**Strawberry picking robot for greenhouse aisles**

**Who needs it**
- Growers and trial greenhouses with strawberries on raised beds, short of pickers. Each customer orders one machine; we build about 10 a year.
- Middle price: cost matters, but a machine that bruises fruit is worthless.

**The greenhouse**
- Aisles are 700 mm clear between beds, without rails. Above 1.2 m the machine may overhang the beds.
- Hoses and ridges up to 20 mm lie on the floor. It must turn round within a 1.8 m circle.
- Damp air, drips, strong sun from above, up to 40 °C. It is never hosed down.

**The fruit**
- It picks from the left-hand bed. Stems hang 280 to 350 mm from the aisle's middle on both sides, and are cut 650 to 900 mm above the floor.
- Stems are 1.4 to 2.3 mm thick and lean up to 40° along the row. Fruit weighs up to 50 g; its skin must not be pressed.

**Targets**
- Reach 350 mm of row from one stop.
- One fruit found, cut and laid in the punnet in 15 s.
- Carry one standard punnet, 170 x 106 mm at the rim and 54 mm high, with 0.5 kg of fruit.
- Drive at 0.3 m/s.
- At most 1.2 m long, 1.5 m high and 65 kg.
- 24 V supply, 150 W; two hours between charges.

**Safety**
- A stop button to ISO 13850: all drives stop, nothing drops, and nothing restarts by itself.

**How we make things**
- Our shop machines, welds, works sheet metal, prints plastics and wires. Suppliers offer castings, mouldings, extrusions, gears, springs, coatings and circuit boards.

## Design

## A window of fruit beside a narrow aisle

The hand must cover a box 350 mm along the row, 250 high and 70 deep. Fruit about 36 mm wide hangs on both sides, so from 262 mm off the middle outward nothing may stick out at fruit height while the robot drives. The hand carries only 0.5 N. The real arm loads are its own weight and a snag in the plants.

| Choice | Taken | Rejected, and why |
|---|---|---|
| Base | Two driven wheels, two castors | Steered wheels: a 605 wheelbase at 35° lock needs a circle of more than 2.2 m |
| Arm | Three straight screw slides | Jointed arm of 411 mm reach: several joints hold weight and need brakes, and a straight move between stems uses them all |
| Reach | The beam moves and its carriage stays | Fixed beam: its end would always stand at least 260 mm out, at the fruit |
| Grip | On the stem | Suction or fingers on the fruit press its skin |

## Wheels that cross a hose

The tyres are 280 x 104 and the castors 130. I estimate 56 kg, with the centre of mass 159 mm behind the drive axle and 351 up. The castors, trailing, then carry about 135 N.

- Lifting them over 20 mm takes 135 x 46.9/45 = 141 N. Each motor gives 5 N m, and 15:38 sprockets bring about 12 N m to the wheel: 24/0.14 = 171 N for both.
- The driven wheels need 414 N x 0.072 m = 30 N m together. That is above the rated 24 but below the peak of 48.
- Each 20 mm C45 axle runs in two flange bearings. Standing, it sees 207 N x 110 mm / 785 mm³ = 29 MPa.

Hard braking lifts the castors above 0.45 g, so the driver must ramp. A dead stop from 0.3 m/s can raise the mass by only v²/2g = 4.6 mm; tipping over needs 34.

## Slides that survive a snag

All three slides share one build: channel, size 15 rail, 10 x 12 ball screw, winged carriage and folded cover. At 200 mm/s the screws turn at 1000 rpm.

| Axis | Needs | Has, rated / peak |
|---|---|---|
| Travel | 8.8 kg at 1 m/s²: 9 N, plus friction | 90 / 140 N |
| Lift | 3.6 kg: 35 N | 65 / 100 N |
| Reach | 2.5 kg at 1 m/s²: 3 N, plus cable drag | 40 / 60 N |
| Wrist | 0.34 kg, 20 mm off axis: 0.07 N m | 0.5 / 1 N m |
| Grip | cut 15, pads 19, rail 1: 35 N | 49 / 90 N |

A stalled travel motor pulls 140 N at the hand. At full reach that is 140 x 0.34 = 48 N m on the cross slide's block, which bears 58. The drivers' current limits hold it there.

With the hand at the top, a single travel block would see 140 x 0.44 = 62 N m. So a second, wide rail with two blocks 112 mm apart runs under the mast. Shims match the two guides' heights.

The lift's screw runs back under load, so it has a spring brake: 2π x 0.24/0.012 = 126 N against 35.

## Hold the stem, then cut it

One finger moves 16 mm toward a fixed one, and the 14.5 mm between the open blade and anvil forgives aiming errors. The blade leads its pad by 1 mm, so the foam grips even a 1.4 mm stem before it is through. The edge ends 1.5 mm under a hardened anvil. An open blade can cut whoever reaches in, so the controller keeps the grip shut except at stem and punnet. A stop there leaves it open, so the hand carries a warning triangle on top. A label stops no finger: this hazard stays open until the edge has a guard.

About 3 N on the thinnest stem holds 2 x 0.3 x 3 = 1.8 N, against 0.5 N of fruit. The 2 mm lead at 0.35 efficiency does not run back, so the grip holds without current. The wrist rolls 45° each way to square the fingers to a leaning stem.

## Pieces for ten machines a year

Ten a year pays for no moulds. Shapes come from stock, flat blanks and plain milling.

| Pieces | Material | Process, and what it asks |
|---|---|---|
| Base and cage tubes, outrigger | S235 | Sawn, welded; sleeves where bolts would crush thin walls |
| Side plates, web, castor pads | S235 | Laser |
| Box floor, battery rack | DC01 | Laser, fold |
| Bay panels, slide covers, brackets, hood | 5052 | Laser, fold |
| Deck, foot, bridge, adapter | 6061 | Laser, then drilled or reamed |
| Housings, carriages, mast bracket, hand case, slider | 6061 | Milled; seats bored |
| Slide bodies, box sleeves | 6063 | Sawn extrusion |
| Axles; wheel hubs, wrist housing and hub | C45; 6061 | Turned |
| Posts; shade arms and braces | S355; DC01 | Laser, fold |
| Fingers; anvil | 304; 420 | Milled; laser-cut, milled and hardened |
| Box caps; finger pads; motion board | PA12; foam; FR4 | Powder printed; cut; etched |

Motors, screws, rails, bearings, wheels, chains, sensors, drivers, batteries and the sealed control box are bought.

## Shade, power and leads

A twin-wall board on two slotted posts shades the fruit. It reaches 398 mm left of the middle, past the furthest stem. Its right eave ends at 259, clear of the bed on a ridge, and still covers the side boxes.

Two 12 V 17 Ah batteries lie behind the axle and slide out sideways. The stop button opens two self-holding contactors in series, each by a contact of its own: drives drop even if one has welded, wheel and lift brakes close, and the computer stays on. Only the start rocker brings the drives back, and the controller moves nothing unless it saw both contactors open before. The 20 A fuse sits on the battery's pole, which leaves room for both in the front box.

Three cable chains follow the slides. Five leads reach the cross slide; the smallest bend, 28 mm, is six times the thickest lead. Junction blocks gather the switches of lift, reach and hand.

## Building and servicing it

Weld and coat the chassis and bay. Fit wheels, control box, bay and batteries, then nose, side boxes, posts and deck. Build each slide on the bench. Tighten the wide rail last, as the mast is run along it. Hand, leads, punnet and shade follow. A slide's motor comes off without freeing its thrust bearings, which have their own retainer.

## Check against the brief

| Target | Verdict |
|---|---|
| 700 mm aisle | On the level it fits: 546 over the tyres, 604 with castors swung sideways. One tyre on a 20 mm ridge leans the shade's right eave, 1047 mm up, out by 1047 x 20/442 = 47 mm. An eave 341 mm from the middle would strike the bed, so it ends at 259, at some cost in shade. That leaves 350 - 47 - 259 = 44 mm for steering, which is to be tested |
| Clear of fruit while driving | To be tested up to 900 mm high. Before it drives, the controller parks the arm low and 50 mm in: fingertips and motor end at 229, and 229 + 0.64 x 45 = 258 on a ridge, which leaves steering only 4 mm. That is too little: the 458 mm from fingertips to motor end must shrink. The right eave passes above the fruit, to be tested against the stems |
| 1.8 m turning circle | Met: the shade's rear corner sweeps 2 x √(398² + 688²) = 1590 mm |
| 20 mm hoses | To be tested; uses peak torque and a tyre grip of 72/120 = 0.6. A damp floor may need coarser treads |
| Stems 280–350 out, 650–900 high | Met on the level: 196–396 and 608–963. A ridge takes 0.9 x 45 = 41 mm of reach and leaves 5 for steering, so the reach must grow |
| 350 mm of row; 40° lean | Met: 408 mm; 45° |
| Stems of 1.4–2.3 mm, skin unpressed | Only the stem is gripped; foam force to be tested. A 36 mm fruit hangs just 3 mm off the hand's cover; if it touches, the fingers must be longer |
| 15 s a fruit | To be tested: moves take about 9 s one after another, and shutting and reopening the empty grip at 20 mm/s adds 2 x 16/20 = 1.6 s |
| Punnet, 0.5 kg; fruit of 50 g | Loads met (5 N x 76 mm bends the 2 mm holder at 4 MPa), laying not: as low as the lens lets the hand go, a fruit still falls up to about 75 mm. The camera must move up and the lift reach lower. A 5 mm foam liner covers the punnet's hard floor, and bruising is to be tested |
| 0.3 m/s | Not shown: 125°/s on a 140 mm radius gives 0.305 m/s, but the loaded tyre must keep 137.5 mm. If it measures less, the sprockets must change |
| 1.2 m long, 1.5 m high | Met: 1045 and 1325 mm |
| 65 kg | Met by estimate, 56 kg; to be weighed |
| 24 V, 150 W, two hours | 408 Wh / 150 W = 2.7 h on paper; lead batteries give less at this rate, to be tested; larger ones if they fall short. Peaks draw 16 A x 24 V = 384 W, so the buyer must say whether 150 W is a mean |
| Damp, drips, sun, 40 °C | To be tested; the side boxes are vented, not sealed |
| ISO 13850 stop | Circuit provided: with one contactor alone, a weld would let the drives run on, so two stand in series and are checked at every start. Travel and reach have no brakes; how far they run on must be measured. To be assessed and tested |
| Middle price, 10 a year | Not costed |

Weak spots:
- At the bottom of the lift the lens would hang 4 mm below the punnet's rim. The controller stops the lift higher there.
- A snag twists the lift's block about its rail with 43 N m, to be checked against its roll rating.
- The shade is no handhold. A flat brace would buckle at about 23 N at an arm's tip, so it is folded to a 25 x 15 angle. At 90 N it carries 90 x 358/76 = 424 N, at about 22 MPa. But the arm itself then sees 90 x 228/143 = 143 MPa, where DC01 may begin to yield, so someone who grabs it could still fall. The arms need thicker or stronger steel before release.
- A 250 N blow on the stop button strains its post and the thin rear panel hard; this is to be tested.
- Long, thin pieces do not fit the tumbler, so their edges are brushed by hand.

Next:
1. The blade's edge guarded, the stop assessed and tested, and the shut grip and the parking tried on the machine: before the first run near people.
2. The changes that the table and the weak spots call for, then picking tests, with the punnet's liner: release waits for them too.

design.py (build123d, millimetres) builds the pieces and their assembly, and ends with product, the parts list, where each made piece names the folder of its shop programs. Its other words: bodies: what moves as one, the first standing still; joins: how the copies of a body hold; joints: a tree, each at 0 in the pose drawn; stops: copies that meet at the end of a range; couples: gears, screws, belts and cables; rolls: how it runs on the floor; cables: drawn only; order: each copy with the way it comes from, and how far; show: about six seconds of the product at work; along: threaded on before the wire is fixed; slings: cloth or cord fast to two bodies; carries: the load of its use; yearly: how many are made in a year; spec: the ratings, loads, sizes and flows of such a product; drives: what moves each axis; tools: tool points with their payload. Part 1 of 5:

FILE: design.py
"""Strawberry picker: a three-slide arm with a stem-cutting hand on a two-wheel-drive cart."""

import math
from contextlib import contextmanager
from functools import cache
from itertools import combinations, product as pairs
from typing import NamedTuple

from build123d import *


# Metric threads and their holes
PITCH = {2: 0.4, 2.5: 0.45, 3: 0.5, 4: 0.7, 5: 0.8, 6: 1, 8: 1.25, 10: 1.5}
TAP_DRILL = {2: 1.6, 2.5: 2.05, 3: 2.5, 4: 3.3, 5: 4.2, 6: 5, 8: 6.8}
CLEAR = {2: 2.4, 2.5: 2.9, 3: 3.4, 4: 4.5, 5: 5.5, 6: 6.6, 8: 9, 10: 11}
CAP_HEAD = {2: 3.8, 2.5: 4.5, 3: 5.5, 4: 7, 5: 8.5, 6: 10}  # ISO 4762
KEY_SIZE = {2: 1.5, 2.5: 2, 3: 2.5, 4: 3, 5: 4, 6: 5}
HEXAGON = {3: (5.5, 2, 2.4), 4: (7, 2.8, 3.2), 5: (8, 3.5, 4.7), 6: (10, 4, 5.2), 8: (13, 5.3, 6.8), 10: (16, 6.4, 8.4)}  # flats, head, nut
SINK = 2.24  # ISO 10642 head, in diameters
TAPPING_PILOT = {2.9: 2.3, 4.2: 3.2}
DOWEL_D, DOWEL_L = 4, 10  # ISO 2338
DOWEL_SLOT = 1.25  # length of the slot for a pair's second dowel, in diameters
LOCK_NUT_H = {5: 6.2, 6: 7, 8: 9.2, 10: 11.4}  # ISO 7040
LEAD_IN = 0.4

# Cart
BODY_W = 280
BODY_L = 880
BASE_Z, CAGE_Z, BAY_Z, BAY_TOP = 131, 171, 326, 482
TUBE, TUBE_WALL, TUBE_R = 20, 1, 2
BASE_H, BASE_WALL = CAGE_Z - BASE_Z, 1.2
PLATE_T, PLATE_X = 3, 126  # side plates: thickness, inner face
BASE_FRONT = 4
BASE_CROSS_Y = (145, 295)
BASE_RAIL_Y, BASE_RAIL_H = BASE_CROSS_Y[1] + TUBE / 2, 30
RING_Y = (10, 210, 670, 870)  # the cage's four rings
CAGE_X = (BODY_W - TUBE) / 2
CAGE_BOLT_Y = [(a + b) / 2 for a, b in zip(RING_Y, RING_Y[1:])]
RING_HOLE_X = 39
VENT_D, SLEEVE_D = 4.5, {4: 6, 5: 8, 6: 8}  # a weld's vent; spacer sleeves by their screw
OUTRIGGER_Y, OUTRIGGER_L, OUTRIGGER_W, OUTRIGGER_H = 825, 500, 50, 30
CASTOR_X, CASTOR_D, CASTOR_W, CASTOR_H, CASTOR_TRAIL = 195, 130, 40, 167, 42
CASTOR_PLATE, CASTOR_BOLTS = (85, 100, 3), (60, 80)
PAD_SIZE = (86, 104, CAGE_Z - CASTOR_H)
FLOOR_T, FLOOR_W, FLOOR_L, FLOOR_LIP = 1, 240, 178, 16  # under the control box
RACK_T, RACK_Y, BATTERY_Y, BELT_W = 1.2, (288, 654), (380, 562), 25  # the batteries lie behind the axle
PANEL_T, PANEL_FLANGE, BAY_H = 1.5, 20, BAY_TOP - BAY_Z
WINDOW_W, WINDOW_Z = 198, (24, 129)
SIDE_WINDOWS = [(0, 150), (190, 270), (310, 395)]  # from the middle, each way
CLINCH_HOLE = 6.4
BOND_AT = (-43, 13)  # bonding screw on the front surround
STOP_AT, STOP_PLATE_T, STOP_POST_Z, STOP_CABLE_D = (104, 712), 8, (685, 725), 6  # stop station on the rear post
STOP_BOX, STOP_BASE_H, STOP_H, STOP_WALL, STOP_FIX, STOP_GLAND = 68, 27, 53, 2.5, [(20, -27), (-20, 27)], (20, 22)
CHARGE_AT, CHARGE_D = (-70, 110), 16  # charging socket in the rear panel
DECK_T, DECK_FRONT = 6, 15
DECK_Z = BAY_TOP + DECK_T
DECK_SCREW_Y = [BODY_L / 2 + d for d in (-390, -130, 130, 390)]
DECK_WINDOWS = [((-70, 92), (735, 785)), ((-70, 92), (803, 862)), *[((12, 60), (y, y + 124)) for y in (222, 382, 542)]]  # for leads, under the computer, under the slide
DECK_CABLE_AT, DECK_CABLE_D = (98, 420), 32
SHELF_W, SHELF_T = 190, 3
SHELF_WINDOWS = [((-78, 78), (345, 490)), ((-78, 78), (510, 648)), ((28, 78), (235, 325)), ((-75, 0), (248, 312))]

# Wheel drive: x along the cart, y up, z outward from the side plate's inner face
AXLE_Y, TYRE_D, TYRE_W, TYRE_Z = 220, 280, 104, 95  # tyre 11 x 4.00-5
AXLE_Z = TYRE_D / 2
RIM_D, RIM_W, RIM_DISC, RIM_PCD = 127, 72, 4, 60
AXLE_D, AXLE_END, AXLE_START, AXLE_THREAD = 20, 104, 3.5 - PLATE_X, 18
KEY_W, KEY_L, KEY_DEEP, KEY_HUB, KEY_AT = 6, 70, 3.5, 2.8, 62  # DIN 6885 A
HUB_D, HUB_FLANGE_D, HUB_FLANGE_T, HUB_START = 36, 80, 10, 50
HUB_END = AXLE_END + 0.5
UNIT_BOLTS, UNIT_FLANGE, UNIT_RING, UNIT_GRUB_Z = 90, 12, (2.3, 33.3), 29  # UCFL204
CHAIN_PITCH, CHAIN_ROLLER, CHAIN_LINKS, CHAIN_Z, SPROCKET_T = 9.525, 6.35, 66, 27, 5.3  # 06B-1
COLLAR_D, COLLAR_Z = 25, (-UNIT_RING[0], CHAIN_Z - SPROCKET_T / 2)  # on the axle, between bearing and sprocket
BIG_TEETH, SMALL_TEETH = 38, 15
BIG_R, SMALL_R = (CHAIN_PITCH / 2 / math.sin(math.pi / n) for n in (BIG_TEETH, SMALL_TEETH))
CHAIN_CENTRES, CHAIN_SLOPE, CHAIN_TAKE_UP = 184.85, 16, 4
GEAR_AT = (-CHAIN_CENTRES * math.cos(math.radians(CHAIN_SLOPE)), -CHAIN_CENTRES * math.sin(math.radians(CHAIN_SLOPE)))
PLATE_WINDOWS = [((-194, -140), (-10, 14)), ((-128, -68), (-22, 14)), ((100, 190), (2, 20))]
GEAR_D, GEAR_L, GEAR_BOSS, GEAR_PCD, GEAR_SHAFT, GEAR_SHAFT_L, GEAR_TAIL = 56, 55, 28, 44, 12, 32, 204
GEAR_KEY_W, GEAR_KEY_L, GEAR_KEY_DEEP, GEAR_KEY_HUB, GEAR_KEY_AT = 4, 20, 2.5, 1.8, 19  # DIN 6885 A

# Nose
SCAN_PLATE_W, SCAN_PLATE_T, SCAN_FIELD_W, SCAN_PLATE_Z = 94, 6, 62, (173, 326)
SCAN_D, SCAN_Z, SCAN_H, SCAN_OUT = 54, 286, 49, 24
SCAN_HOLES = [(-15, SCAN_Z + 10), (15, SCAN_Z + 10)]
STRAP_Z, STRAP_W, STRAP_T, BUCKLE_X = 201, 22, 1.2, (67, 111)
NOSE_W, NOSE_T, CHEEK_T = 52, 10, 5
NOSE_BOLTS, EYE_AT = [(-12, 20), (12, 20)], [(-14, 32), (14, 32)]
CHEEK_SCREW_Z, NOSE_BAR_AT, NOSE_BAR, CHEEK_TIP = (8, 22), (-32, 8), 10, (-58, -13)
RANGER_AT, RANGER_D, RANGER_L, RANGER_PLATE_T, RANGER_SCREWS = (-26, 368), 52, 17, 4, 30
CASE_SIZE, CASE_Y, CASE_LID_H = (236, 176, 125), 109, 14  # control box
CASE_FLOOR, CASE_BOSS, CASE_BOSSES, CASE_SCREWS, CASE_ENTRY_Z = 3, 8, (190, 60), (216, 156), 80
BATTERY, BATTERY_FUSE_H, POLE_HOLE, POLE_RECESS = (181, 76, 167), 24, 6, 18


# Slides: x from the motor flange along the screw, z up from the base
class Slide(NamedTuple):
    width: float
    length: float  # of the channel
    end: float  # inner face of the end block
    pose: float  # middle of the carriage
    travel: tuple  # working travel of the carriage, from its pose


X_SLIDE = Slide(64, 572, 518, 105, (-28, 380))  # its end block stands short, so that the lowered arm stays clear of the hood
Z_SLIDE = Slide(64, 542, 465, 272, (-195, 160))
Y_SLIDE = Slide(50, 322, 310, 202, (-125, 75))
SWITCH_PAST, BUFFER_PAST = 1, 4  # beyond the working travel; the drives stop from full speed in the 3 between them
X_AT, Z_AT, Y_AT = (36, 144, DECK_Z), (-90, 210, 1052), (143, 336, 778)
WALL, CHANNEL_H, SCREW_Z, BLOCK_TOP = 5, 36, 34, 54
GROOVE_X, GROOVE_Y, GROOVE_W, GROOVE_DEEP = (75, 357), 11, 5, 1  # in the lift's back
SEAM_X, SEAM_W, FLUTE_X, FLUTE_Y, FLUTE_W = (28, 56), 3, (10, 47), 21, 8  # across and along its head
COVER_T, COVER_LIP = 1.5, 47
HOUSING_L, END_L, SIDE_PLAY = 48, 12, 0.1
HOUSING_FEET_X, FEET_Y, COVER_SCREW_Y, COVER_SCREW_X = 18, 10, 8, 41
THRUST = (8, 19, 6)  # 719/8 angular contact, back to back
FLOATING = (6, 15, 5)  # 696
THRUST_X, THRUST_SHIM, LOCK_H = HOUSING_L - 2 * THRUST[2], 0.5, 4  # the pair's shoulder; shim and lock nut before it
NOSE_Z = 22  # the rail block runs in under the pair's seat
RETAINER, RETAINER_SCREW_Y = (3, 38, 22), 14
THRUST_PROUD = 0.3  # the pair stands so far out of its seat, so that the retainer clamps the outer rings at their least width
RELIEF_X, RELIEF_Z = HOUSING_L - THRUST_PROUD, SCREW_Z + RETAINER[2] / 2 + 0.5  # floor and top of the housing's relief behind the retainer
WINDOW_X, WINDOW_HALF, WINDOW_FLOOR = (5, 33), 10, 38
COUPLING_X, COUPLING_D, SCREW_START = (6, 31), 19, 25
END_PCD = 31  # three M3 for the brake or the hand plate
SCREW_D, SCREW_LEAD = 10, 12
NUT_D, NUT_L, NUT_FLANGE, NUT_PCD = 20, 22, (34, 22, 5), 27
RAIL_PITCH, RAIL_GAP = 40, 2
RAIL = (15, 10, 16)  # size 15 miniature rail: width, height, height over its block
RAIL_BLOCK, RAIL_BLOCK_HOLES, RAIL_THREAD = (58.8, 32, 43.4, 4), (25, 25), (3, 4)  # the long block: length, width, steel length, height under it
RAIL_BLOCK_X = -2.4  # from the carriage's middle
CARRIAGE_L, CORE_W, CORE_TOP, ARM_Z, WING_W, WING_TOP, WING_SCREW_X = 40, 36, 53, (37, 46), 9, 59, 14
CARRIAGE_SINK = 5.5
BUFFER_D, BUFFER_L, BUFFER_AT = 6, (5, 9), (7, 49)  # on the carriage, toward housing and end block
STRIP_T, STRIP_Z, LIMIT_Z, LIMIT_T = 4, (16, 35), 30, 8
NEMA17, NEMA23 = (42.3, 31, 22, 5, 24), (56.4, 47.14, 38.1, 6.35, 21)  # flange, hole pitch, pilot, shaft, its length
MOTOR_L = {"X": 56, "Z": 54, "Y": 36}
MOTOR_PLATE = (8, 64, 60)
X_FEET = [(x, y) for x in (60, 220, 380, 540) for y in (-20, 20)]
BRAKE_D, BRAKE_L, BRAKE_FLAT = 37, 28, 2.5

# Mast: x and y from the middle of the lift's base, z up from the foot plate
WIDE_RAIL, WIDE_BLOCK, WIDE_BLOCK_HOLES, WIDE_THREAD = (24, 8.5, 14), (46, 40, 31, 3.4), (15, 28), (3, 3.5)
WIDE_RAIL_X, WIDE_RAIL_Y, WIDE_BLOCK_Y = -87, (56, 736), (-50, 62)
FOOT_T, FOOT_X, FOOT_Y, FOOT_SINK = 8, (-39, 75), (-90, 112), 3
MAST_AT = (Z_AT[0], Z_AT[1], DECK_Z + WIDE_RAIL[2] + FOOT_T)
UPRIGHT_W, UPRIGHT_T, UPRIGHT_H, UPRIGHT_FEET_X = 82, 10, 182, 12
MAST_SCREW_X, MAST_SCREW_Z, MAST_SPARE_Z = 18, range(20, 171, 30), (230, 325, 420)
RIB_X, RIB_T, RIB_FOOT, RIB_KNEE, RIB_TOP, RIB_H = 28, 10, 52, 38, 8, 176
RIB_FEET_Y, RIB_SCREW_Z = (-26, -50), (36, 122)
RISER_X, RISER_Y, RISER_BOLT_Y = (53, 75), (-30, 76), (-15, 61)
RISER_SHIM = 0.5  # chosen in steps of 0.1 as it is fitted, so that the bridge lies on riser and carriage without strain
BRIDGE_Z = DECK_Z + WING_TOP - MAST_AT[2]
RISER_H = BRIDGE_Z - RISER_SHIM
BRIDGE_T, BRIDGE_X, BRIDGE_Y = 8, (45, 212), (-30, 88)
ADAPTER_T = 8  # its outline, from the middle of the lift's carriage
ADAPTER = [(-56, -53), (56, -53), (56, 30), (80, 30), (80, 70), (60, 70), (60, 127), (-20, 127), (-20, 40), (-56, 40)]
BRACKET_T = 3

# Punnet: it stands beside the deck, so that travel and reach bring the hand over all of it
HOLDER_T, HOLDER_LIP, HOLDER_END, HOLDER_SCREW_X, HOLDER_SCREW_Y = 2, 12, -111, -117, 50
TRAY_AT, TRAY_TOP, TRAY_BOTTOM, TRAY_H = (-216, 605, DECK_Z + HOLDER_T), (106, 170), (88, 152), 54
LINER = (84, 148, 5)  # softens the fruit's fall

# Cable chains: bend's middle in the product, bend radius, lengths of the outer and the inner fixed run
DRAG_W, DRAG_H, DRAG_PITCH, DRAG_TAB, DRAG_TAB_T, DRAG_HOLES = 24, 15, 20, 16, 2, 12
X_DRAG = ((109, 58, DECK_Z + 41), 33.5, 240, 120)
Z_DRAG = ((-24, 233.5, 928), 28, 100, 260)
Y_DRAG = ((-170, 317, 838.5), 28, 130, 80)
Y_BRACKET_X, Y_BRACKET_H = (-104, -64), 30
PLUG_AT = (-117, 210, 805)
JUNCTION, JUNCTION_HOLES, JUNCTION_PORTS, JUNCTION_TRUNK = (100, 24, 16), 90, (-35, -21, -7, 7), 29
MAST_JUNCTION_AT, Y_JUNCTION_AT = (18, 97), (85, -12)
TIE_W, TIE_LOOP, TIE_X, TIE_Y = 3.6, (14.6, 13), 35, -2  # round the bundle on the bridge

# Hand: x from the back of its case, y and z from the wrist axis
HAND_AT = (-221, 372, 768)
HAND_PLATE_T = 5
HAND_PLATE = [(281, 803), (281, 742), (350, 742), (350, 695), (398, 695), (398, 803)]
LENS_AT, CAMERA_BODY, CAMERA_HOLES, LENS_D, LENS_L = (0, -55), (30, 34), 26, 26, 66  # it looks at the fruit under the fingers
WRIST_D, WRIST_L, WRIST_BOSS, WRIST_PCD, WRIST_SHAFT, WRIST_SHAFT_L = 28, 82, 12, 22, 6, 25
WRIST_BEARING = (15, 24, 5)  # 6802
TIGHT, SLIP = 0.01, 0.02  # interference of a press fit; play of a pilot or a locating groove
WRIST_HOUSING_D, WRIST_HOUSING_X, WRIST_HOUSING_PCD, WRIST_CLEAR, WRIST_SPIGOT = 44, (25, 37), 36, (21, 33), (8, 2.5)  # room for the hub; bore and length of the spigot
WRIST_FLANGE_D, WRIST_FLANGE_T, WRIST_FLANGE_PCD, WRIST_NECK_D, WRIST_PILOT, WRIST_GRUB_X = 34, 4, 26, 17.5, (10, 2), 20.5
WRIST_RANGE, WRIST_PIN, WRIST_PIN_X, WRIST_PIN_R, WRIST_PIN_DEEP = 48, (3, 16), 19, 4, 7  # a pin in the hub swings between two in the housing
HOME_AT, HOME_D, HOME_PITCH, HOME_X = (0, -17), 5, 0.5, (21.2, 46.2)  # the switch that sees this pin when the hand is level
HAND_SIZE, HAND_WALL, HAND_FLOOR, HAND_COVER_T, HAND_POCKET_R = (25, 76, 46), 4, 6, 4, 4
HAND_SCREWS, HAND_DOWELS, HAND_DOWEL = [(-35, -20.2), (-35, 20.2), (35, -20.2), (9.5, 20.5)], [(-25, 21), (25, -21)], (2, 6)
HAND_STEP = (10, 1.5)  # corner of the motor's block inside the case
KEY_DEPTH = 1  # of the grooves that locate the rail and both fingers
JAW_RAIL, JAW_RAIL_L, JAW_RAIL_Z, JAW_RAIL_PITCH, JAW_RAIL_SINK = (7, 4.8, 8), 50, -8, 15, 2.3  # size 7 miniature rail
JAW_BLOCK, JAW_BLOCK_HOLES, JAW_THREAD, JAW_BLOCK_Y = (30.8, 17, 21.8, 1.5), (13, 12), (2, 2.5), -7  # its long block
JAW_RAIL_PLAY = 0.2  # in its groove, all above the rail: the lower flank is the datum
JAW_GROOVE_L, JAW_GROOVE_W, JAW_GROOVE_Z = JAW_RAIL_L + JAW_RAIL[0] + 1, JAW_RAIL[0] + JAW_RAIL_PLAY, JAW_RAIL_Z + JAW_RAIL_PLAY / 2
JAW_RAIL_X = KEY_DEPTH - HAND_FLOOR
JAW_SEAT_X = JAW_RAIL_X - JAW_RAIL[2]
LEAD_AT, LEAD_D, LEAD_LEAD, LEAD_END, LEAD_NUT_D = (-15, 11), 5, 2, -33, 7
GRIP_MOTOR_D, GRIP_MOTOR_Y, GRIP_BOSS, GRIP_GRUB_Y = 16, (13, 71), 7, 28
SLIDER_X, SLIDER_Z, SLIDER_FOOT, SLIDER_LAND, SLIDER_NOSE, SLIDER_SINK = (-24, -9.5), (-18, 18), (4, 2.5), 5, 4.5, 5  # the foot's thickness and end
FINGER_X, FINGER_L, FINGER_ROOT, FINGER_TIP, FINGER_T, FINGER_HEEL = KEY_DEPTH - HAND_SIZE[0] - HAND_COVER_T, 30, 15, 5, 6, 9
FINGER_ROOT_Y, FINGER_TOP_HOLES = (4, 11), [(-13, 4), (-20, 4)]
PAD_T, PAD_L, PAD_SQUEEZE, FINGER_STROKE, FIXED_FINGER_Y = 3, 21, 0.5, 16, 5  # the pads reach past both ends of the blade
MOVING_FINGER_Y = FIXED_FINGER_Y - 2 * PAD_T + PAD_SQUEEZE - FINGER_STROKE
SLIDER_Y = (MOVING_FINGER_Y - FINGER_ROOT, MOVING_FINGER_Y)
BLADE_LEAD = 1  # the edge leads its pad so far: the pads hold the thinnest stem (1.4) before it is through, and the edge ends 1.5 under the anvil
BLADE_T, BLADE_WEDGE, BLADE_X, BLADE_Y = 0.22, 16.6, (-29, -10), (-PAD_T - BLADE_LEAD, 7)
ANVIL_T, ANVIL_Y, ANVIL_SLOT = 3, (-PAD_T, 7.5), (0, 0.6)
STEM_X = FINGER_X - FINGER_L + 8
FRUIT_SENSOR_SCREWS, FRUIT_SENSOR_H = [(-9, 0), (-18, 0)], 8

# Side boxes: x from the middle, y from the front, z from the underside
BOX_W, BOX_L, BOX_H, BOX_WALL, BOX_R = 100, 250, 70, 1.5, 6
BOX_X, BOX_Y, BOX_Z = 196, (60, 520), 424
CAP_T, CAP_SPIGOT, CAP_WALL, CAP_PLAY, CAP_SCREW_X = 10, 12, 6, 0.3, 30
ROCKER_X, ROCKER_HOLE, CAP_RECESS = (-26, 0, 26), (22, 28.5), 4  # rockers 31 x 25
CAP_VENT, CAP_VENT_X, CAP_VENT_Z = (2, 5), range(-39, 40, 6), (12, 58)
BOX_CABLE_X, BOX_CABLE_D = (-18, 18), 20
BOX_FEET, BOX_BOLT_Y, BOX_BOLT_Z = [(x, y) for x in (-22, 22) for y in (62, 188)], (90, 210), -20
BOX_LEG = 92  # the bracket's leg reaches down to the bay's lower band
SLED, UNIT_X, UNIT_Y = (84, 150, 4), (-28, 0, 28), (77, 173)
UNITS = {"Contactor": (70, 40), "Converter": (80, 26, 3), "Stepper driver": (80, 44, 6)}  # length, height, fins
SOCKET_SCREW_Y, SOCKET_WIRE_Y = (30, 80), 55

# Rear of the deck, the shelf and the board
COMPUTER_AT, COMPUTER, COMPUTER_FEET = (11, 835), (172, 76, 74), (188, 40)
HOOD_X, HOOD_Y, HOOD_H, HOOD_FOOT, HOOD_T = (-100, 122), (790, 878), 127, 17, 1
HOOD_SCREWS = [(x, y) for x in (HOOD_X[0] - 10, HOOD_X[1] + 10) for y in (802, 852)]
DRIVER_AT, DRIVER, DRIVER_FEET = (-38, 280), (100, 80, 42), (90, 92)
BOARD, BOARD_PLATE, SPACER_H = (170, 90, 1.6), (204, 96, 3), 7  # in the control box
BOARD_HOLES = [(x, y) for x in (-80, 80) for y in (-40, 40)] + [(0, 0)]
BOARD_PLUGS = {name: (12 * k - 66, 38 if k % 2 else -38) for k, name in enumerate(
    ("supply", "computer", "drive supply", "ranger", "steps", "mast", "front limit", "cross slide", "rear limit", "wrist", "floor", "grip"))}  # each in line with its cable entry
BOARD_Z = CASE_BOSS + BOARD_PLATE[2] + SPACER_H

# Sunshade
ANGLE_W, ANGLE_T, POST_T, SLOT_L, SLOT_PITCH = 25, 1.2, 2, 22, 40
POST_Z, POST_SLOT_Z, POST_SLOTS, PIVOT_Z, POST_TOP = 380, 398, 18, 1100, 1104
POST_X = BODY_W / 2 + POST_T - ANGLE_W / 2
POST_BOLT_Z = (POST_SLOT_Z, POST_SLOT_Z + SLOT_PITCH)
BRACE_Z, BRACE_ON_ARM, BRACE_LIP = POST_SLOT_Z + 14 * SLOT_PITCH, 130, 15
ARM_SLOPE, ARM_SPAN, ARM_SLOT_X, ARM_SLOTS = 21.5, (-12, 358), 50, 8
BRACE_TOP = (POST_X - BRACE_ON_ARM * math.cos(math.radians(ARM_SLOPE)), PIVOT_Z + BRACE_ON_ARM * math.sin(math.radians(ARM_SLOPE)))
BRACE_L = math.dist(BRACE_TOP, (POST_X, BRACE_Z))
SHADE_T, SHADE_REACH, SHADE_KNEE, SHADE_EAVE, SHADE_DROOP, SHADE_R, SHADE_Y = 4, 572, -24, 117, 9, 60, (-10, 908)  # the eave stays clear of the bed when a tyre is on a ridge
SHADE_WASHER_T = 3  # a heavy washer on a sleeve, so that the board can slide
SHADE_BOLT_X = (ARM_SLOT_X, ARM_SLOT_X + 7 * SLOT_PITCH)
FRAME_Y = (-POST_T, BODY_L)  # front faces of the two posts

WAY = {"+X": (1, 0, 0), "-X": (-1, 0, 0), "+Y": (0, 1, 0), "-Y": (0, -1, 0), "+Z": (0, 0, 1), "-Z": (0, 0, -1)}
CUT = Mode.SUBTRACT
DOWNWARD = (Align.CENTER, Align.CENTER, Align.MAX)


# ---------------------------------------------------------------- features

def both(half):
    return (-half, half)


def grid(us, vs):
    return list(pairs(us, vs))


def corners(du, dv, at=(0, 0)):
    return grid((at[0] - du / 2, at[0] + du / 2), (at[1] - dv / 2, at[1] + dv / 2))


def rectangle(us, vs):
    return [(us[0], vs[0]), (us[1], vs[0]), (us[1], vs[1]), (us[0], vs[1])]


def circle(pcd, angles, at=(0, 0)):
    return [(at[0] + pcd / 2 * math.cos(math.radians(a)), at[1] + pcd / 2 * math.sin(math.radians(a))) for a in angles]


def on(way, level, points=((0, 0),)):
    """Places on a face that looks that way; a point is the other two coordinates, in x, y, z order."""
    k = "XYZ".index(way[1])
    return [Location(Plane((*p[:k], level, *p[k:]), z_dir=WAY[way])) for p in points]


def across(axis, level):
    """The sketch plane square to an axis."""
    return {"X": Plane.YZ.offset(level), "Y": Plane.XZ.offset(-level), "Z": Plane.XY.offset(level)}[axis]


def block(xs, ys, zs, mode=Mode.ADD):
    with Locations((sum(xs) / 2, sum(ys) / 2, sum(zs) / 2)):
        Box(*(abs(b - a) for a, b in (xs, ys, zs)), mode=mode)


def rod(axis, span, d, at=(0, 0), mode=Mode.ADD):
    with Locations(*on("+" + axis, max(span), [at])):
        Cylinder(d / 2, abs(span[1] - span[0]), align=DOWNWARD, mode=mode)


def prism(axis, span, points, radius=0, mode=Mode.ADD):
    with BuildSketch(across(axis, span[0])) as outline:
        Polygon(*points, align=None)
        if radius:
            fillet(outline.vertices(), radius)
    extrude(outline.sketch, amount=span[1] - span[0], dir=WAY["+" + axis], mode=mode)


def slab(axis, span, us, vs, radius=0, mode=Mode.ADD):
    prism(axis, span, rectangle(us, vs), radius, mode)


def turned(axis, profile, mode=Mode.ADD):
    """A body of revolution from (diameter, place along the axis) corners."""
    with BuildSketch(Plane.XZ if axis == "Z" else Plane.XY) as half:
        Polygon(*[(t, d / 2) if axis == "X" else (d / 2, t) for d, t in profile], align=None)
    revolve(half.sketch, axis=getattr(Axis, axis), mode=mode)


def folded(axis, span, points, t, r):
    """Bent sheet: one face follows the points, the metal lies to their left, r is the inside radius."""
    near = [Vector(p) for p in points]
    lefts = [(b - a).normalized().rotate(Axis.Z, 90) for a, b in zip(near, near[1:])]
    far = [p + (m + n) * (t / (1 + m.dot(n))) for p, m, n in zip(near, lefts[:1] + lefts, lefts + lefts[-1:])]
    with BuildSketch(across(axis, span[0])) as section:
        Polygon(*near, *far[::-1], align=None)
        for p, q, m, n in zip(near[1:], far[1:], lefts, lefts[1:]):
            outer, inner = (p, q) if m.cross(n).Z > 0 else (q, p)
            fillet(section.vertices().sort_by_distance(outer)[0], r + t)
            fillet(section.vertices().sort_by_distance(inner)[0], r)
    extrude(section.sketch, amount=span[1] - span[0], dir=WAY["+" + axis])


def tube(axis, span, u, v, wall, r=TUBE_R, at=(0, 0)):
    with BuildSketch(across(axis, span[0])) as section:
        with Locations(at):
            RectangleRounded(u, v, r)
            RectangleRounded(u - 2 * wall, v - 2 * wall, r - wall, mode=CUT)
    extrude(section.sketch, amount=span[1] - span[0], dir=WAY["+" + axis])


def slots(axis, span, points, length, width, turn=0):
    with BuildSketch(across(axis, span[0])) as holes:
        with Locations(*points):
            SlotOverall(length, width, rotation=turn)
    extrude(holes.sketch, amount=span[1] - span[0], dir=WAY["+" + axis], mode=CUT)


def drill(places, d, depth):
    with Locations(*places):
        Cylinder(d / 2, depth, align=DOWNWARD, mode=CUT)


def tap(places, m, depth):
    """A blind thread, drilled three pitches deeper."""
    drill(places, TAP_DRILL[m], depth + 3 * PITCH[m])
    drill(places, m, depth)


def counterbore(places, m, depth, sunk):
    drill(places, CLEAR[m], depth)
    drill(places, CAP_HEAD[m] + 0.5, sunk)


def mouth(places, d, wide):
    with Locations(*places):
        Cone(d / 2, wide / 2, (wide - d) / 2, align=DOWNWARD, mode=CUT)


def countersink(places, m, depth):
    drill(places, CLEAR[m], depth)
    mouth(places, CLEAR[m], SINK * m)


def seat(places, d, depth):
    """A bore with its lead-in."""
    drill(places, d, depth)
    mouth(places, d, d + 2 * LEAD_IN)


def dowel_seats(axis, span, dowels, d):
    """In a plate: a reamed hole locates it on the first dowel, and a slot in line with both clocks it on the second."""
    hole, slot = dowels
    drill(on("+" + axis, span[1], [hole]), d, span[1] - span[0])
    slots(axis, span, [slot], DOWEL_SLOT * d, d + SLIP, math.degrees(math.atan2(slot[1] - hole[1], slot[0] - hole[0])))


def hexagon(flats, span, mode=Mode.ADD):
    with BuildSketch(Plane.XY.offset(span[0])) as outline:
        RegularPolygon(flats / 2, 6, major_radius=False)
    extrude(outline.sketch, amount=span[1] - span[0], mode=mode)


# ---------------------------------------------------------------- hole patterns that two pieces share

UNIT_HOLES = [(x, 0) for x in both(UNIT_BOLTS / 2)]
GEAR_HOLES = circle(GEAR_PCD, range(CHAIN_SLOPE + 45, 360, 90))
RIM_HOLES = circle(RIM_PCD, range(45, 360, 90))
SCAN_SCREWS, SCAN_BOLTS = (grid(both(RING_HOLE_X), [z]) for z in (CAGE_Z + TUBE / 2, BAY_Z - TUBE / 2))
RANGER_HOLES = [(RANGER_AT[0] + x, RANGER_AT[1]) for x in both(RANGER_SCREWS / 2)]
SHELF_SCREWS = grid(both(RING_HOLE_X), RING_Y[1:3])
MOTOR_HOLES = corners(NEMA17[1], NEMA17[1], (0, SCREW_Z))
BIG_MOTOR_HOLES = corners(NEMA23[1], NEMA23[1], (0, SCREW_Z))
NUT_HOLES = circle(NUT_PCD, (30, 150, 210, 330), (0, SCREW_Z))
END_HOLES = circle(END_PCD, (90, 210, 330), (0, SCREW_Z))
MAST_SCREWS = grid(both(MAST_SCREW_X), MAST_SCREW_Z)
FOOT_BLOCK_HOLES = [p for y in WIDE_BLOCK_Y for p in corners(*WIDE_BLOCK_HOLES[::-1], (WIDE_RAIL_X - MAST_AT[0], y))]
UPRIGHT_FEET = [(x, -UPRIGHT_T / 2) for x in both(UPRIGHT_FEET_X)]
RISER_BOLTS = [(sum(RISER_X) / 2, y) for y in RISER_BOLT_Y]
HOLDER_SCREWS = [(HOLDER_SCREW_X, TRAY_AT[1] + y) for y in both(HOLDER_SCREW_Y)]
WRIST_HOLES = circle(WRIST_PCD, range(45, 360, 90))
WRIST_HOUSING_HOLES = circle(WRIST_HOUSING_PCD, (0, 90, 180))
WRIST_STOPS = circle(WRIST_HOUSING_PCD, [270 + a for a in both(WRIST_RANGE + math.degrees(math.asin(2 * WRIST_PIN[0] / WRIST_HOUSING_PCD)))])
JAW_BLOCK_SCREWS = corners(*JAW_BLOCK_HOLES, (JAW_BLOCK_Y, JAW_RAIL_Z))
CARRIAGE_SCREWS = corners(*RAIL_BLOCK_HOLES, (RAIL_BLOCK_X, 0))
RETAINER_SCREWS = [(y, SCREW_Z) for y in both(RETAINER_SCREW_Y)]
WRIST_FLANGE_HOLES = circle(WRIST_FLANGE_PCD, range(45, 360, 90))
CAP_SCREWS = grid(both(CAP_SCREW_X), (CAP_T + CAP_SPIGOT / 2, BOX_L - CAP_T - CAP_SPIGOT / 2))
BOX_BOLTS = [(y + d, BOX_Z + BOX_BOLT_Z) for y in BOX_Y for d in BOX_BOLT_Y]


def wing_y(width):
    return width / 2 + 1 + WING_W / 2


def rail_holes(start, end, pitch=RAIL_PITCH):
    count = int((end - start - 12) // pitch) + 1
    return [(start + end - (count - 1) * pitch) / 2 + k * pitch for k in range(count)]


def rail_span(s):
    return (THRUST_X + RAIL_GAP, s.end - RAIL_GAP)


def stroke(s):
    """From buffer to buffer."""
    return [t + past for t, past in zip(s.travel, both(BUFFER_PAST))]


def limit_x(s):
    """A wing's leading end comes over its switch just past the working travel."""
    return [s.pose + t + lead for t, lead in zip(s.travel, both(CARRIAGE_L / 2 + SWITCH_PAST))]


def base_screws(s):
    return grid((HOUSING_FEET_X, s.end + END_L / 2), both(FEET_Y))


def cover_screws(s):
    return grid((COVER_SCREW_X, s.end + END_L / 2), both(COVER_SCREW_Y))


def tab_holes(drag, run):
    """How far from the bend's middle the screws of a cable chain's end lie, and their two places across."""
    return drag[2 + run] + DRAG_TAB / 2, both(DRAG_HOLES / 2)


LIFT_Z = Z_AT[2] - Z_SLIDE.pose
ADAPTER_AT = (Z_AT[0], Z_AT[1] + WING_TOP, LIFT_Z)
X_CARRIAGE_AT = (X_AT[0] - MAST_AT[0], X_AT[1] + X_SLIDE.pose - MAST_AT[1])  # on the bridge
Y_CARRIAGE_AT = (Y_AT[0] - Y_SLIDE.pose - ADAPTER_AT[0], Y_AT[2] - LIFT_Z)  # on the adapter
X_WING_SCREWS = corners(2 * wing_y(X_SLIDE.width), 2 * WING_SCREW_X, X_CARRIAGE_AT)
X_WING_DOWELS = [(X_CARRIAGE_AT[0] + x, X_CARRIAGE_AT[1]) for x in both(wing_y(X_SLIDE.width))]
Z_WING_SCREWS = corners(2 * wing_y(Z_SLIDE.width), 2 * WING_SCREW_X)
Z_WING_DOWELS = [(x, 0) for x in both(wing_y(Z_SLIDE.width))]
Y_WING_SCREWS = corners(2 * WING_SCREW_X, 2 * wing_y(Y_SLIDE.width), Y_CARRIAGE_AT)
Y_WING_DOWELS = [(Y_CARRIAGE_AT[0], Y_CARRIAGE_AT[1] + z) for z in both(wing_y(Y_SLIDE.width))]
DECK_DRAG_HOLES = [(X_DRAG[0][0] + x, X_DRAG[0][1] + tab_holes(X_DRAG, 0)[0]) for x in tab_holes(X_DRAG, 0)[1]]
BRIDGE_DRAG_HOLES = [(X_DRAG[0][0] + x - MAST_AT[0], X_DRAG[0][1] + tab_holes(X_DRAG, 1)[0] - MAST_AT[1]) for x in tab_holes(X_DRAG, 1)[1]]
ADAPTER_DRAG_HOLES = [(Z_DRAG[0][0] + x - ADAPTER_AT[0], Z_DRAG[0][2] - tab_holes(Z_DRAG, 0)[0] - LIFT_Z) for x in tab_holes(Z_DRAG, 0)[1]]
Y_BODY_DRAG_HOLES = [(Y_AT[0] - Y_DRAG[0][0] - tab_holes(Y_DRAG, 0)[0], Y_AT[1] - Y_DRAG[0][1] + z) for z in tab_holes(Y_DRAG, 0)[1]]
Z_BRACKET_AT = (Z_AT[0] + Z_SLIDE.width / 2, Z_DRAG[0][1] - Z_DRAG[1] + DRAG_H / 2, Z_DRAG[0][2] - tab_holes(Z_DRAG, 1)[0])
Z_BRACKET_SCREWS = [(18, z) for z in both(8)]
Z_BRACKET_DRAG_HOLES = [(Z_DRAG[0][0] + x - Z_BRACKET_AT[0], 0) for x in tab_holes(Z_DRAG, 1)[1]]
Y_BRACKET_AT = (sum(Y_BRACKET_X) / 2, ADAPTER_AT[1] + ADAPTER_T, Y_DRAG[0][2] + Y_DRAG[1] - DRAG_H / 2)
Y_BRACKET_SCREWS = [(x, 18) for x in both(12)]
Y_BRACKET_DRAG_HOLES = [(Y_DRAG[0][0] + tab_holes(Y_DRAG, 1)[0] - Y_BRACKET_AT[0], Y_DRAG[0][1] + y - Y_BRACKET_AT[1]) for y in tab_holes(Y_DRAG, 1)[1]]
MAST_JUNCTION_HOLES, Y_JUNCTION_HOLES = ([(at[0] + x, at[1]) for x in both(JUNCTION_HOLES / 2)] for at in (MAST_JUNCTION_AT, Y_JUNCTION_AT))
HAND_PLATE_X = Y_AT[0] - Y_SLIDE.length - HAND_AT[0]  # its face on the cross slide's end
HAND_PLATE_SCREWS = [(Y_AT[1] - z - HAND_AT[1], Y_AT[2] - y - HAND_AT[2]) for y, z in END_HOLES]
JAW_RAIL_SCREWS = [(y, JAW_RAIL_Z) for y in both(JAW_RAIL_PITCH)]


# ---------------------------------------------------------------- cart

@cache
def make_front_tube():
    with BuildPart() as piece:
        tube("X", both(PLATE_X), TUBE, BASE_H, BASE_WALL, at=(0, BASE_H / 2))
        drill(on("-Y", -TUBE / 2, NOSE_BOLTS), CLEAR[5], BASE_WALL)
        drill(on("+Y", TUBE / 2, NOSE_BOLTS), SLEEVE_D[5] + 0.2, BASE_WALL)  # for the bolts' sleeves
    return piece.part


@cache
def make_base_cross_tube():
    with BuildPart() as piece:
        tube("X", both(PLATE_X), TUBE, BASE_H, BASE_WALL, at=(0, BASE_H / 2))
        drill(on("-Z", 0, [(PLATE_X / 2, 0)]), VENT_D, BASE_WALL)  # vent for welding
    return piece.part


@cache
def make_base_rail():
    with BuildPart() as piece:
        tube("Y", (0, BODY_L - BASE_RAIL_Y), TUBE, BASE_RAIL_H, BASE_WALL, at=(0, -BASE_RAIL_H / 2))
    return piece.part


@cache
def make_side_plate():
    end, top, low = AXLE_Y - BASE_FRONT, CAGE_Z - AXLE_Z, BASE_Z - AXLE_Z
    chin, belly = round(GEAR_AT[1] - GEAR_D / 2 - 7), -36
    with BuildPart() as piece:
        prism("Z", (0, PLATE_T), [(-end, top), (-end, chin), (-145, chin), (-85, belly), (60, belly), (100, low), (end, low), (end, top)], 3)
        for xs, ys in PLATE_WINDOWS:
            slab("Z", (0, PLATE_T), xs, ys, 8, CUT)
        drill(on("+Z", PLATE_T), AXLE_D + 16, PLATE_T)
        drill(on("+Z", PLATE_T, UNIT_HOLES), CLEAR[10], PLATE_T)
        (u, v), = circle(CHAIN_TAKE_UP / 2, [180 + CHAIN_SLOPE], GEAR_AT)  # the motor slides to tension the chain: a quarter in, three quarters out
        slots("Z", (0, PLATE_T), [(u, v)], GEAR_BOSS + 0.4 + CHAIN_TAKE_UP, GEAR_BOSS + 0.4, CHAIN_SLOPE)
        slots("Z", (0, PLATE_T), [(u + x, v + y) for x, y in GEAR_HOLES], CLEAR[5] + CHAIN_TAKE_UP, CLEAR[5], CHAIN_SLOPE)
    return piece.part


@cache
def make_bearing_web():
    half = (BASE_CROSS_Y[1] - BASE_CROSS_Y[0] - TUBE) / 2
    with BuildPart() as piece:
        slab("Z", both(PLATE_T / 2), both(half), both(CAGE_Z - AXLE_Z), 2)
        drill(on("+Z", PLATE_T / 2), AXLE_D + 16, PLATE_T)
        drill(on("+Z", PLATE_T / 2, UNIT_HOLES), CLEAR[10], PLATE_T)
    return piece.part


@cache
def make_outrigger():
    with BuildPart() as piece:
        tube("X", both(OUTRIGGER_L / 2), OUTRIGGER_W, OUTRIGGER_H, BASE_WALL, 3, (0, OUTRIGGER_H / 2))
    return piece.part


@cache
def make_castor_pad():
    with BuildPart() as piece:
        slab("Z", (0, PAD_SIZE[2]), both(PAD_SIZE[0] / 2), both(PAD_SIZE[1] / 2), 8)
        drill(on("-Z", 0, corners(*CASTOR_BOLTS)), CLEAR[8], PAD_SIZE[2])
        slab("Z", (0, PAD_SIZE[2]), both(20), both(36), 10, CUT)
    return piece.part


@cache
def make_box_floor():
    with BuildPart() as piece:
        half = FLOOR_W / 2
        folded("Y", both(FLOOR_L / 2), [(-half, FLOOR_LIP), (-half, 0), (half, 0), (half, FLOOR_LIP)], FLOOR_T, FLOOR_T)
        drill(on("-Z", 0, [(x, -22) for x in both(55)]), 84, FLOOR_T)  # drains
    return piece.part


@cache
def make_battery_rack():
    (front, rear), half = RACK_Y, BATTERY[2] / 2
    with BuildPart() as piece:
        folded("X", both(FLOOR_W / 2), [(front - RACK_T, FLOOR_LIP), (front - RACK_T, 0), (rear + RACK_T, 0), (rear + RACK_T, FLOOR_LIP)], RACK_T, RACK_T)
        for y, side in pairs(BATTERY_Y, (-1, 1)):
            slab("Z", (0, RACK_T), both(66), sorted((y + side * 24, y + side * 74)), 8, CUT)
            slab("Z", (0, RACK_T), sorted((side * (half - 0.2), side * (half + 3))), (y - BELT_W / 2 - 0.5, y + BELT_W / 2 + 0.5), 0.5, CUT)  # for its belt
    return piece.part


@cache
def make_cage_upright():
    with BuildPart() as piece:
        tube("Z", (0, BAY_Z - CAGE_Z), TUBE, TUBE, TUBE_WALL)
    return piece.part


@cache
def make_cage_cross_tube():
    with BuildPart() as piece:
        tube("X", both(BODY_W / 2 - TUBE), TUBE, TUBE, TUBE_WALL)
        drill(on("+Z", TUBE / 2, [(x, 0) for x in both(RING_HOLE_X)]), TAPPING_PILOT[4.2], TUBE)
    return piece.part


def sleeved_holes(points, m):
    """A sleeve enters through the lower wall and keeps the bolt from crushing the tube"""
    drill(on("+Z", TUBE / 2, points), CLEAR[m], TUBE_WALL)
    drill(on("-Z", -TUBE / 2, points), SLEEVE_D[m] + 0.2, TUBE_WALL)


@cache
def make_scanner_tube():
    with BuildPart() as piece:
        tube("X", both(BODY_W / 2 - TUBE), TUBE, TUBE, TUBE_WALL)
        sleeved_holes([(x, 0) for x in both(RING_HOLE_X)], 4)
    return piece.part


def cage_rail(length):
    with BuildPart() as piece:
        tube("Y", both(length / 2), TUBE, TUBE, TUBE_WALL)
        sleeved_holes([(0, 0)], 5)
    return piece.part


@cache
def make_short_cage_rail():
    return cage_rail(RING_Y[1] - RING_Y[0] - TUBE)


@cache
def make_long_cage_rail():
    return cage_rail(RING_Y[2] - RING_Y[1] - TUBE)


@cache
def make_bay_side():
    middle, hole_x = BODY_L / 2, -TUBE / 2
    with BuildPart() as piece:
        folded("Y", both(middle - PANEL_FLANGE), [(-PANEL_FLANGE, 0), (0, 0), (0, BAY_H), (-PANEL_FLANGE, BAY_H)], PANEL_T, PANEL_T)
        for (a, b), side in pairs(SIDE_WINDOWS, (-1, 1)):
            slab("X", (-PANEL_T, 0), sorted((side * max(a, 12), side * b)), WINDOW_Z, 4, CUT)
        drill(on("-Z", 0, [(hole_x, y - middle) for y in CAGE_BOLT_Y]), CLEAR[5], PANEL_T)
        drill(on("+Z", BAY_H, [(hole_x, y - middle) for y in CAGE_BOLT_Y]), CLEAR[8], PANEL_T)  # bolt and key pass here
        drill(on("+Z", BAY_H, [(hole_x, y - middle) for y in DECK_SCREW_Y]), CLINCH_HOLE, PANEL_T)
        drill(on("+X", 0, [(y - middle, z - BAY_Z) for y, z in BOX_BOLTS]), CLEAR[5], PANEL_T)
    return piece.part


def end_pan():
    """The folded pan that closes an end of the bay; its face lies on y = 0."""
    half, relief = BODY_W / 2, 3 * PANEL_T
    folded("X", both(half - relief), [(PANEL_FLANGE, BAY_H), (0, BAY_H), (0, 0), (PANEL_FLANGE, 0)], PANEL_T, PANEL_T)
    folded("Z", (relief, BAY_H - relief), [(-half, PANEL_FLANGE), (-half, 0), (half, 0), (half, PANEL_FLANGE)], PANEL_T, PANEL_T)


@cache
def make_front_surround():
    with BuildPart() as piece:
        end_pan()
        slab("Y", (0, PANEL_T), both(WINDOW_W / 2), WINDOW_Z, 1, CUT)
        drill(on("-Y", 0, [BOND_AT]), CLEAR[6], PANEL_T)
        drill(on("+X", BODY_W / 2, [(ANGLE_W / 2 - POST_T, z - BAY_Z) for z in POST_BOLT_Z]), CLEAR[6], PANEL_T)
    return piece.part


@cache
def make_rear_panel():
    with BuildPart() as piece:
        end_pan()
        slab("Y", (0, PANEL_T), both(WINDOW_W / 2), (WINDOW_Z[0], 70), 4, CUT)
        drill(on("-Y", 0, [(-CHARGE_AT[0], CHARGE_AT[1])]), CHARGE_D + 0.3, PANEL_T)
        drill(on("-Y", 0, [(-POST_X, z - BAY_Z) for z in POST_BOLT_Z]), CLEAR[6], PANEL_T)
    return piece.part


@cache
def make_deck():
    with BuildPart() as piece:
        slab("Z", (-DECK_T, 0), both(BODY_W / 2), (DECK_FRONT, BODY_L), 2)
        for xs, ys in DECK_WINDOWS:
            slab("Z", (-DECK_T, 0), xs, ys, 10, CUT)
        drill(on("+Z", 0, [DECK_CABLE_AT]), DECK_CABLE_D, DECK_T)
        countersink(on("+Z", 0, grid(both(CAGE_X), DECK_SCREW_Y)), 5, DECK_T)
        drill(on("+Z", 0, [(WIDE_RAIL_X, y) for y in rail_holes(*WIDE_RAIL_Y)]), 4, DECK_T)
        drill(on("+Z", 0, [(X_AT[0] - y, X_AT[1] + x) for x, y in X_FEET] + HOOD_SCREWS + HOLDER_SCREWS + corners(*COMPUTER_FEET, COMPUTER_AT)), 4, DECK_T)
        drill(on("+Z", 0, DECK_DRAG_HOLES), 3, DECK_T)
    return piece.part


@cache
def make_shelf():
    with BuildPart() as piece:
        slab("Z", (0, SHELF_T), both(SHELF_W / 2), (RING_Y[1] - TUBE / 2, RING_Y[2] + TUBE / 2), 5)
        for xs, ys in SHELF_WINDOWS:
            slab("Z", (0, SHELF_T), xs, ys, 10, CUT)
        drill(on("+Z", SHELF_T, SHELF_SCREWS), CLEAR[4], SHELF_T)
        drill(on("+Z", SHELF_T, corners(*DRIVER_FEET, DRIVER_AT)), 3, SHELF_T)
    return piece.part


@cache
def make_axle():
    with BuildPart() as piece:
        rod("Z", (AXLE_START, AXLE_END), AXLE_D)
        chamfer(piece.edges().filter_by(GeomType.CIRCLE), 1)
        rod("Z", COLLAR_Z, COLLAR_D)  # the end bolt clamps hub and sprocket against it
        slots("X", (AXLE_D / 2 - KEY_DEEP, AXLE_D / 2), [(0, KEY_AT)], KEY_L, KEY_W, 90)
        tap(on("+Z", AXLE_END), 8, AXLE_THREAD)
    return piece.part


@cache
def make_wheel_hub():
    face = TYRE_Z - RIM_DISC / 2
    back, c = face - HUB_FLANGE_T, 0.5
    with BuildPart() as piece:
        turned("Z", [(AXLE_D + 2 * c, HUB_START), (HUB_D - 2 * c, HUB_START), (HUB_D, HUB_START + c), (HUB_D, back), (HUB_FLANGE_D - 2 * c, back), (HUB_FLANGE_D, back + c),
                     (HUB_FLANGE_D, face - c), (HUB_FLANGE_D - 2 * c, face), (HUB_D, face), (HUB_D, HUB_END - c), (HUB_D - 2 * c, HUB_END), (AXLE_D, HUB_END), (AXLE_D, HUB_START + c)])
        block((0, AXLE_D / 2 + KEY_HUB), both(KEY_W / 2), (HUB_START, HUB_END), CUT)  # DIN 6885 keyway
        drill(on("+Z", face, RIM_HOLES), 8, HUB_FLANGE_T)
    return piece.part

@cache
def make_scanner_plate():
    with BuildPart() as piece:
        block(both(SCAN_PLATE_W / 2), (1 - SCAN_PLATE_T, 0), SCAN_PLATE_Z)
        block(both(SCAN_FIELD_W / 2), (-SCAN_PLATE_T, 0), SCAN_PLATE_Z)
        block(both(SCAN_PLATE_W / 2), (-1.5, 0), (STRAP_Z - 1, STRAP_Z + STRAP_W + 1), CUT)  # the strap passes behind
        drill(on("-Y", -SCAN_PLATE_T, SCAN_SCREWS + SCAN_BOLTS), CLEAR[4], SCAN_PLATE_T)
        countersink(on("+Y", 0, SCAN_HOLES), 3, SCAN_PLATE_T)
    return piece.part


@cache
def make_nose_block():
    with BuildPart() as piece:
        block(both(NOSE_W / 2), (-NOSE_T, 0), (0, BASE_H))
        drill(on("+Y", 0, NOSE_BOLTS), CLEAR[5], NOSE_T)
        countersink(on("+Y", 0, EYE_AT), 3, NOSE_T)
        for way, x in zip(("-X", "+X"), both(NOSE_W / 2)):
            tap(on(way, x, [(-NOSE_T / 2, z) for z in CHEEK_SCREW_Z]), 3, 6)
    return piece.part


@cache
def make_nose_cheek():
    y, z = CHEEK_TIP
    with BuildPart() as piece:
        prism("X", both(CHEEK_T / 2), [(0, 0), (0, BASE_H), (-16, BASE_H), (y - 9, z + 9), (y - 9, z - 9), (y + 8, z - 9), (-24, 0)], 4)
        drill(on("+X", CHEEK_T / 2, [(-NOSE_T / 2, h) for h in CHEEK_SCREW_Z] + [NOSE_BAR_AT]), CLEAR[3], CHEEK_T)
        drill(on("+X", CHEEK_T / 2, [CHEEK_TIP]), CLEAR[6], CHEEK_T)  # towing pin's eye
    return piece.part


@cache
def make_nose_bar():
    with BuildPart() as piece:
        block(both(NOSE_W / 2), both(NOSE_BAR / 2), both(NOSE_BAR / 2))
        drill(on("+Z", NOSE_BAR / 2, [(x, 0) for x in both(8)]), CLEAR[3], NOSE_BAR)
        tap(on("+X", NOSE_W / 2) + on("-X", -NOSE_W / 2), 3, 6)
    return piece.part


@cache
def make_ranger_plate():
    x, z = RANGER_AT
    low, half = BAY_Z - TUBE + 2, RING_HOLE_X + 9
    with BuildPart() as piece:
        prism("Y", (0, RANGER_PLATE_T), [(x - 24, low), (half, low), (half, BAY_Z), (x + 24, BAY_Z), (x + 24, z + 12), (x - 24, z + 12)], 3)
        drill(on("-Y", 0, SCAN_BOLTS), 4, RANGER_PLATE_T)
        drill(on("-Y", 0, RANGER_HOLES), CLEAR[3], RANGER_PLATE_T)
        drill(on("-Y", 0, [RANGER_AT]), 10, RANGER_PLATE_T)  # for the lead
    return piece.part


@cache
def make_stop_plate():
    with BuildPart() as piece:
        slab("Y", (0, STOP_PLATE_T), both(STOP_BOX / 2), both(STOP_BOX / 2), 4)
        drill(on("-Y", 0, [(POST_X - STOP_AT[0], z - STOP_AT[1]) for z in STOP_POST_Z]), 6, STOP_PLATE_T)
        drill(on("-Y", 0, [(-x, z) for x, z in STOP_FIX]), 4, STOP_PLATE_T)
    return piece.part


# ---------------------------------------------------------------- slides

def channel(s):
    """A slide's body, with the holes that all three have."""
    block((0, s.length), both(s.width / 2), (0, CHANNEL_H))
    block((0, s.length), both(s.width / 2 - WALL), (WALL, CHANNEL_H), CUT)
    drill(on("-Z", 0, [(x, 0) for x in rail_holes(*rail_span(s))]), 3, WALL)
    countersink(on("-Z", 0, base_screws(s)), 4, WALL)
    drill(on("+Y", s.width / 2, [(x, LIMIT_Z) for x in limit_x(s)]), 3, WALL)


@cache
def make_x_body():
    with BuildPart() as piece:
        channel(X_SLIDE)
        drill(on("-Z", 0, X_FEET), CLEAR[4], WALL)
    return piece.part


@cache
def make_z_body():
    top = Z_AT[2] - MAST_AT[2]
    with BuildPart() as piece:
        channel(Z_SLIDE)
        slots("Z", (0, GROOVE_DEEP), grid([sum(GROOVE_X) / 2], both(GROOVE_Y)), GROOVE_X[1] - GROOVE_X[0] + GROOVE_W, GROOVE_W)
        slots("Z", (0, GROOVE_DEEP), grid([sum(FLUTE_X) / 2], both(FLUTE_Y)), FLUTE_X[1] - FLUTE_X[0] + FLUTE_W, FLUTE_W)
        for x in SEAM_X:
            block((x - SEAM_W / 2, x + SEAM_W / 2), both(Z_SLIDE.width / 2), (0, GROOVE_DEEP), CUT)
        drill(on("-Z", 0, grid([top - z for z in (*MAST_SCREW_Z, *MAST_SPARE_Z)], both(MAST_SCREW_X))), 4, WALL)
        drill(on("-Y", -Z_SLIDE.width / 2, [(Z_AT[2] - Z_BRACKET_AT[2] - z, Z_BRACKET_AT[1] - Z_AT[1] + y) for y, z in Z_BRACKET_SCREWS]), 3, WALL)
    return piece.part


@cache
def make_y_body():
    with BuildPart() as piece:
        channel(Y_SLIDE)
        drill(on("-Y", -Y_SLIDE.width / 2, Y_BODY_DRAG_HOLES) + on("-Z", 0, Y_JUNCTION_HOLES), 3, WALL)
    return piece.part


def insert_half(width):
    return width / 2 - WALL - SIDE_PLAY


def bearing_housing(width):
    axis, ys = [(0, SCREW_Z)], both(insert_half(width))
    with BuildPart() as piece:
        block((0, HOUSING_L), ys, (WALL, BLOCK_TOP))
        block((THRUST_X, HOUSING_L), ys, (WALL, NOSE_Z), CUT)
        block((RELIEF_X, HOUSING_L), ys, (NOSE_Z, RELIEF_Z), CUT)
        drill(on("-X", 0, axis), THRUST[1] - 3, HOUSING_L)
        seat(on("-X", 0, axis), NEMA17[2], WINDOW_X[1])  # NEMA 17 pilot
        seat(on("+X", RELIEF_X, axis), THRUST[1], RELIEF_X - THRUST_X)
        slab("Z", (WINDOW_FLOOR, BLOCK_TOP), WINDOW_X, both(WINDOW_HALF), 4, CUT)  # reaches coupling and lock nut
        counterbore(on("+X", HOUSING_L, MOTOR_HOLES), 3, HOUSING_L, HOUSING_L - THRUST_X)
        tap(on("+X", RELIEF_X, RETAINER_SCREWS), 3, 6)
        tap(on("-Z", WALL, [(HOUSING_FEET_X, y) for y in both(FEET_Y)]), 4, 9)
        tap(on("+Z", BLOCK_TOP, [(COVER_SCREW_X, y) for y in both(COVER_SCREW_Y)]), 3, 6)
    return piece.part


@cache
def make_wide_housing():
    return bearing_housing(X_SLIDE.width)


@cache
def make_narrow_housing():
    return bearing_housing(Y_SLIDE.width)


@cache
def make_bearing_retainer():
    t, w, h = RETAINER
    with BuildPart() as piece:  # on screws of its own, so that the motor comes off without freeing the thrust pair
        slab("X", (0, t), both(w / 2), (SCREW_Z - h / 2, SCREW_Z + h / 2), 2)
        drill(on("+X", t, [(0, SCREW_Z)]), THRUST[1] - 3, t)
        countersink(on("+X", t, RETAINER_SCREWS), 3, t)
    return piece.part


def end_block(width):
    with BuildPart() as piece:
        block((0, END_L), both(insert_half(width)), (WALL, BLOCK_TOP))
        drill(on("-X", 0, [(0, SCREW_Z)]), FLOATING[1] - 3, END_L)
        seat(on("-X", 0, [(0, SCREW_Z)]), FLOATING[1], FLOATING[2] + 1)
        drill(on("+X", END_L, END_HOLES), 3, END_L)
        tap(on("-Z", WALL, [(END_L / 2, y) for y in both(FEET_Y)]), 4, 9)
        tap(on("+Z", BLOCK_TOP, [(END_L / 2, y) for y in both(COVER_SCREW_Y)]), 3, 6)
    return piece.part


@cache
def make_wide_end_block():
    return end_block(X_SLIDE.width)


@cache
def make_narrow_end_block():
    return end_block(Y_SLIDE.width)


def winged_carriage(width):
    """The nut's housing, with two wings that reach round the cover."""
    xs, y = both(CARRIAGE_L / 2), wing_y(width)
    block(xs, both(CORE_W / 2), (WALL + RAIL[2], CORE_TOP))
    block(xs, both(y + WING_W / 2), ARM_Z)
    for side in both(y):
        block(xs, (side - WING_W / 2, side + WING_W / 2), (ARM_Z[0], WING_TOP))
    seat(on("+X", xs[1], [(0, SCREW_Z)]), NUT_D, CARRIAGE_L)
    tap(on("+X", xs[1], NUT_HOLES), 3, 6)
    counterbore(on("+Z", CORE_TOP, CARRIAGE_SCREWS), 3, CORE_TOP - WALL - RAIL[2], CARRIAGE_SINK)
    drill(on("+Z", WING_TOP, [(0, side) for side in both(y)]), DOWEL_D, WING_TOP - ARM_Z[0])
    return corners(2 * WING_SCREW_X, 2 * y)


@cache
def make_wide_carriage():
    with BuildPart() as piece:
        tap(on("+Z", WING_TOP, winged_carriage(X_SLIDE.width)), 4, 10)
    return piece.part


@cache
def make_narrow_carriage():
    with BuildPart() as piece:
        counterbore(on("-Z", ARM_Z[0], winged_carriage(Y_SLIDE.width)), 3, WING_TOP - ARM_Z[0], 3.5)
    return piece.part


def slide_cover(s):
    half, top = s.width / 2, BLOCK_TOP + COVER_T
    with BuildPart() as piece:
        folded("X", (0, s.length), [(half, COVER_LIP), (half, top), (-half, top), (-half, COVER_LIP)], COVER_T, COVER_T)
        drill(on("+Z", top, cover_screws(s)), CLEAR[3], COVER_T)
    return piece.part
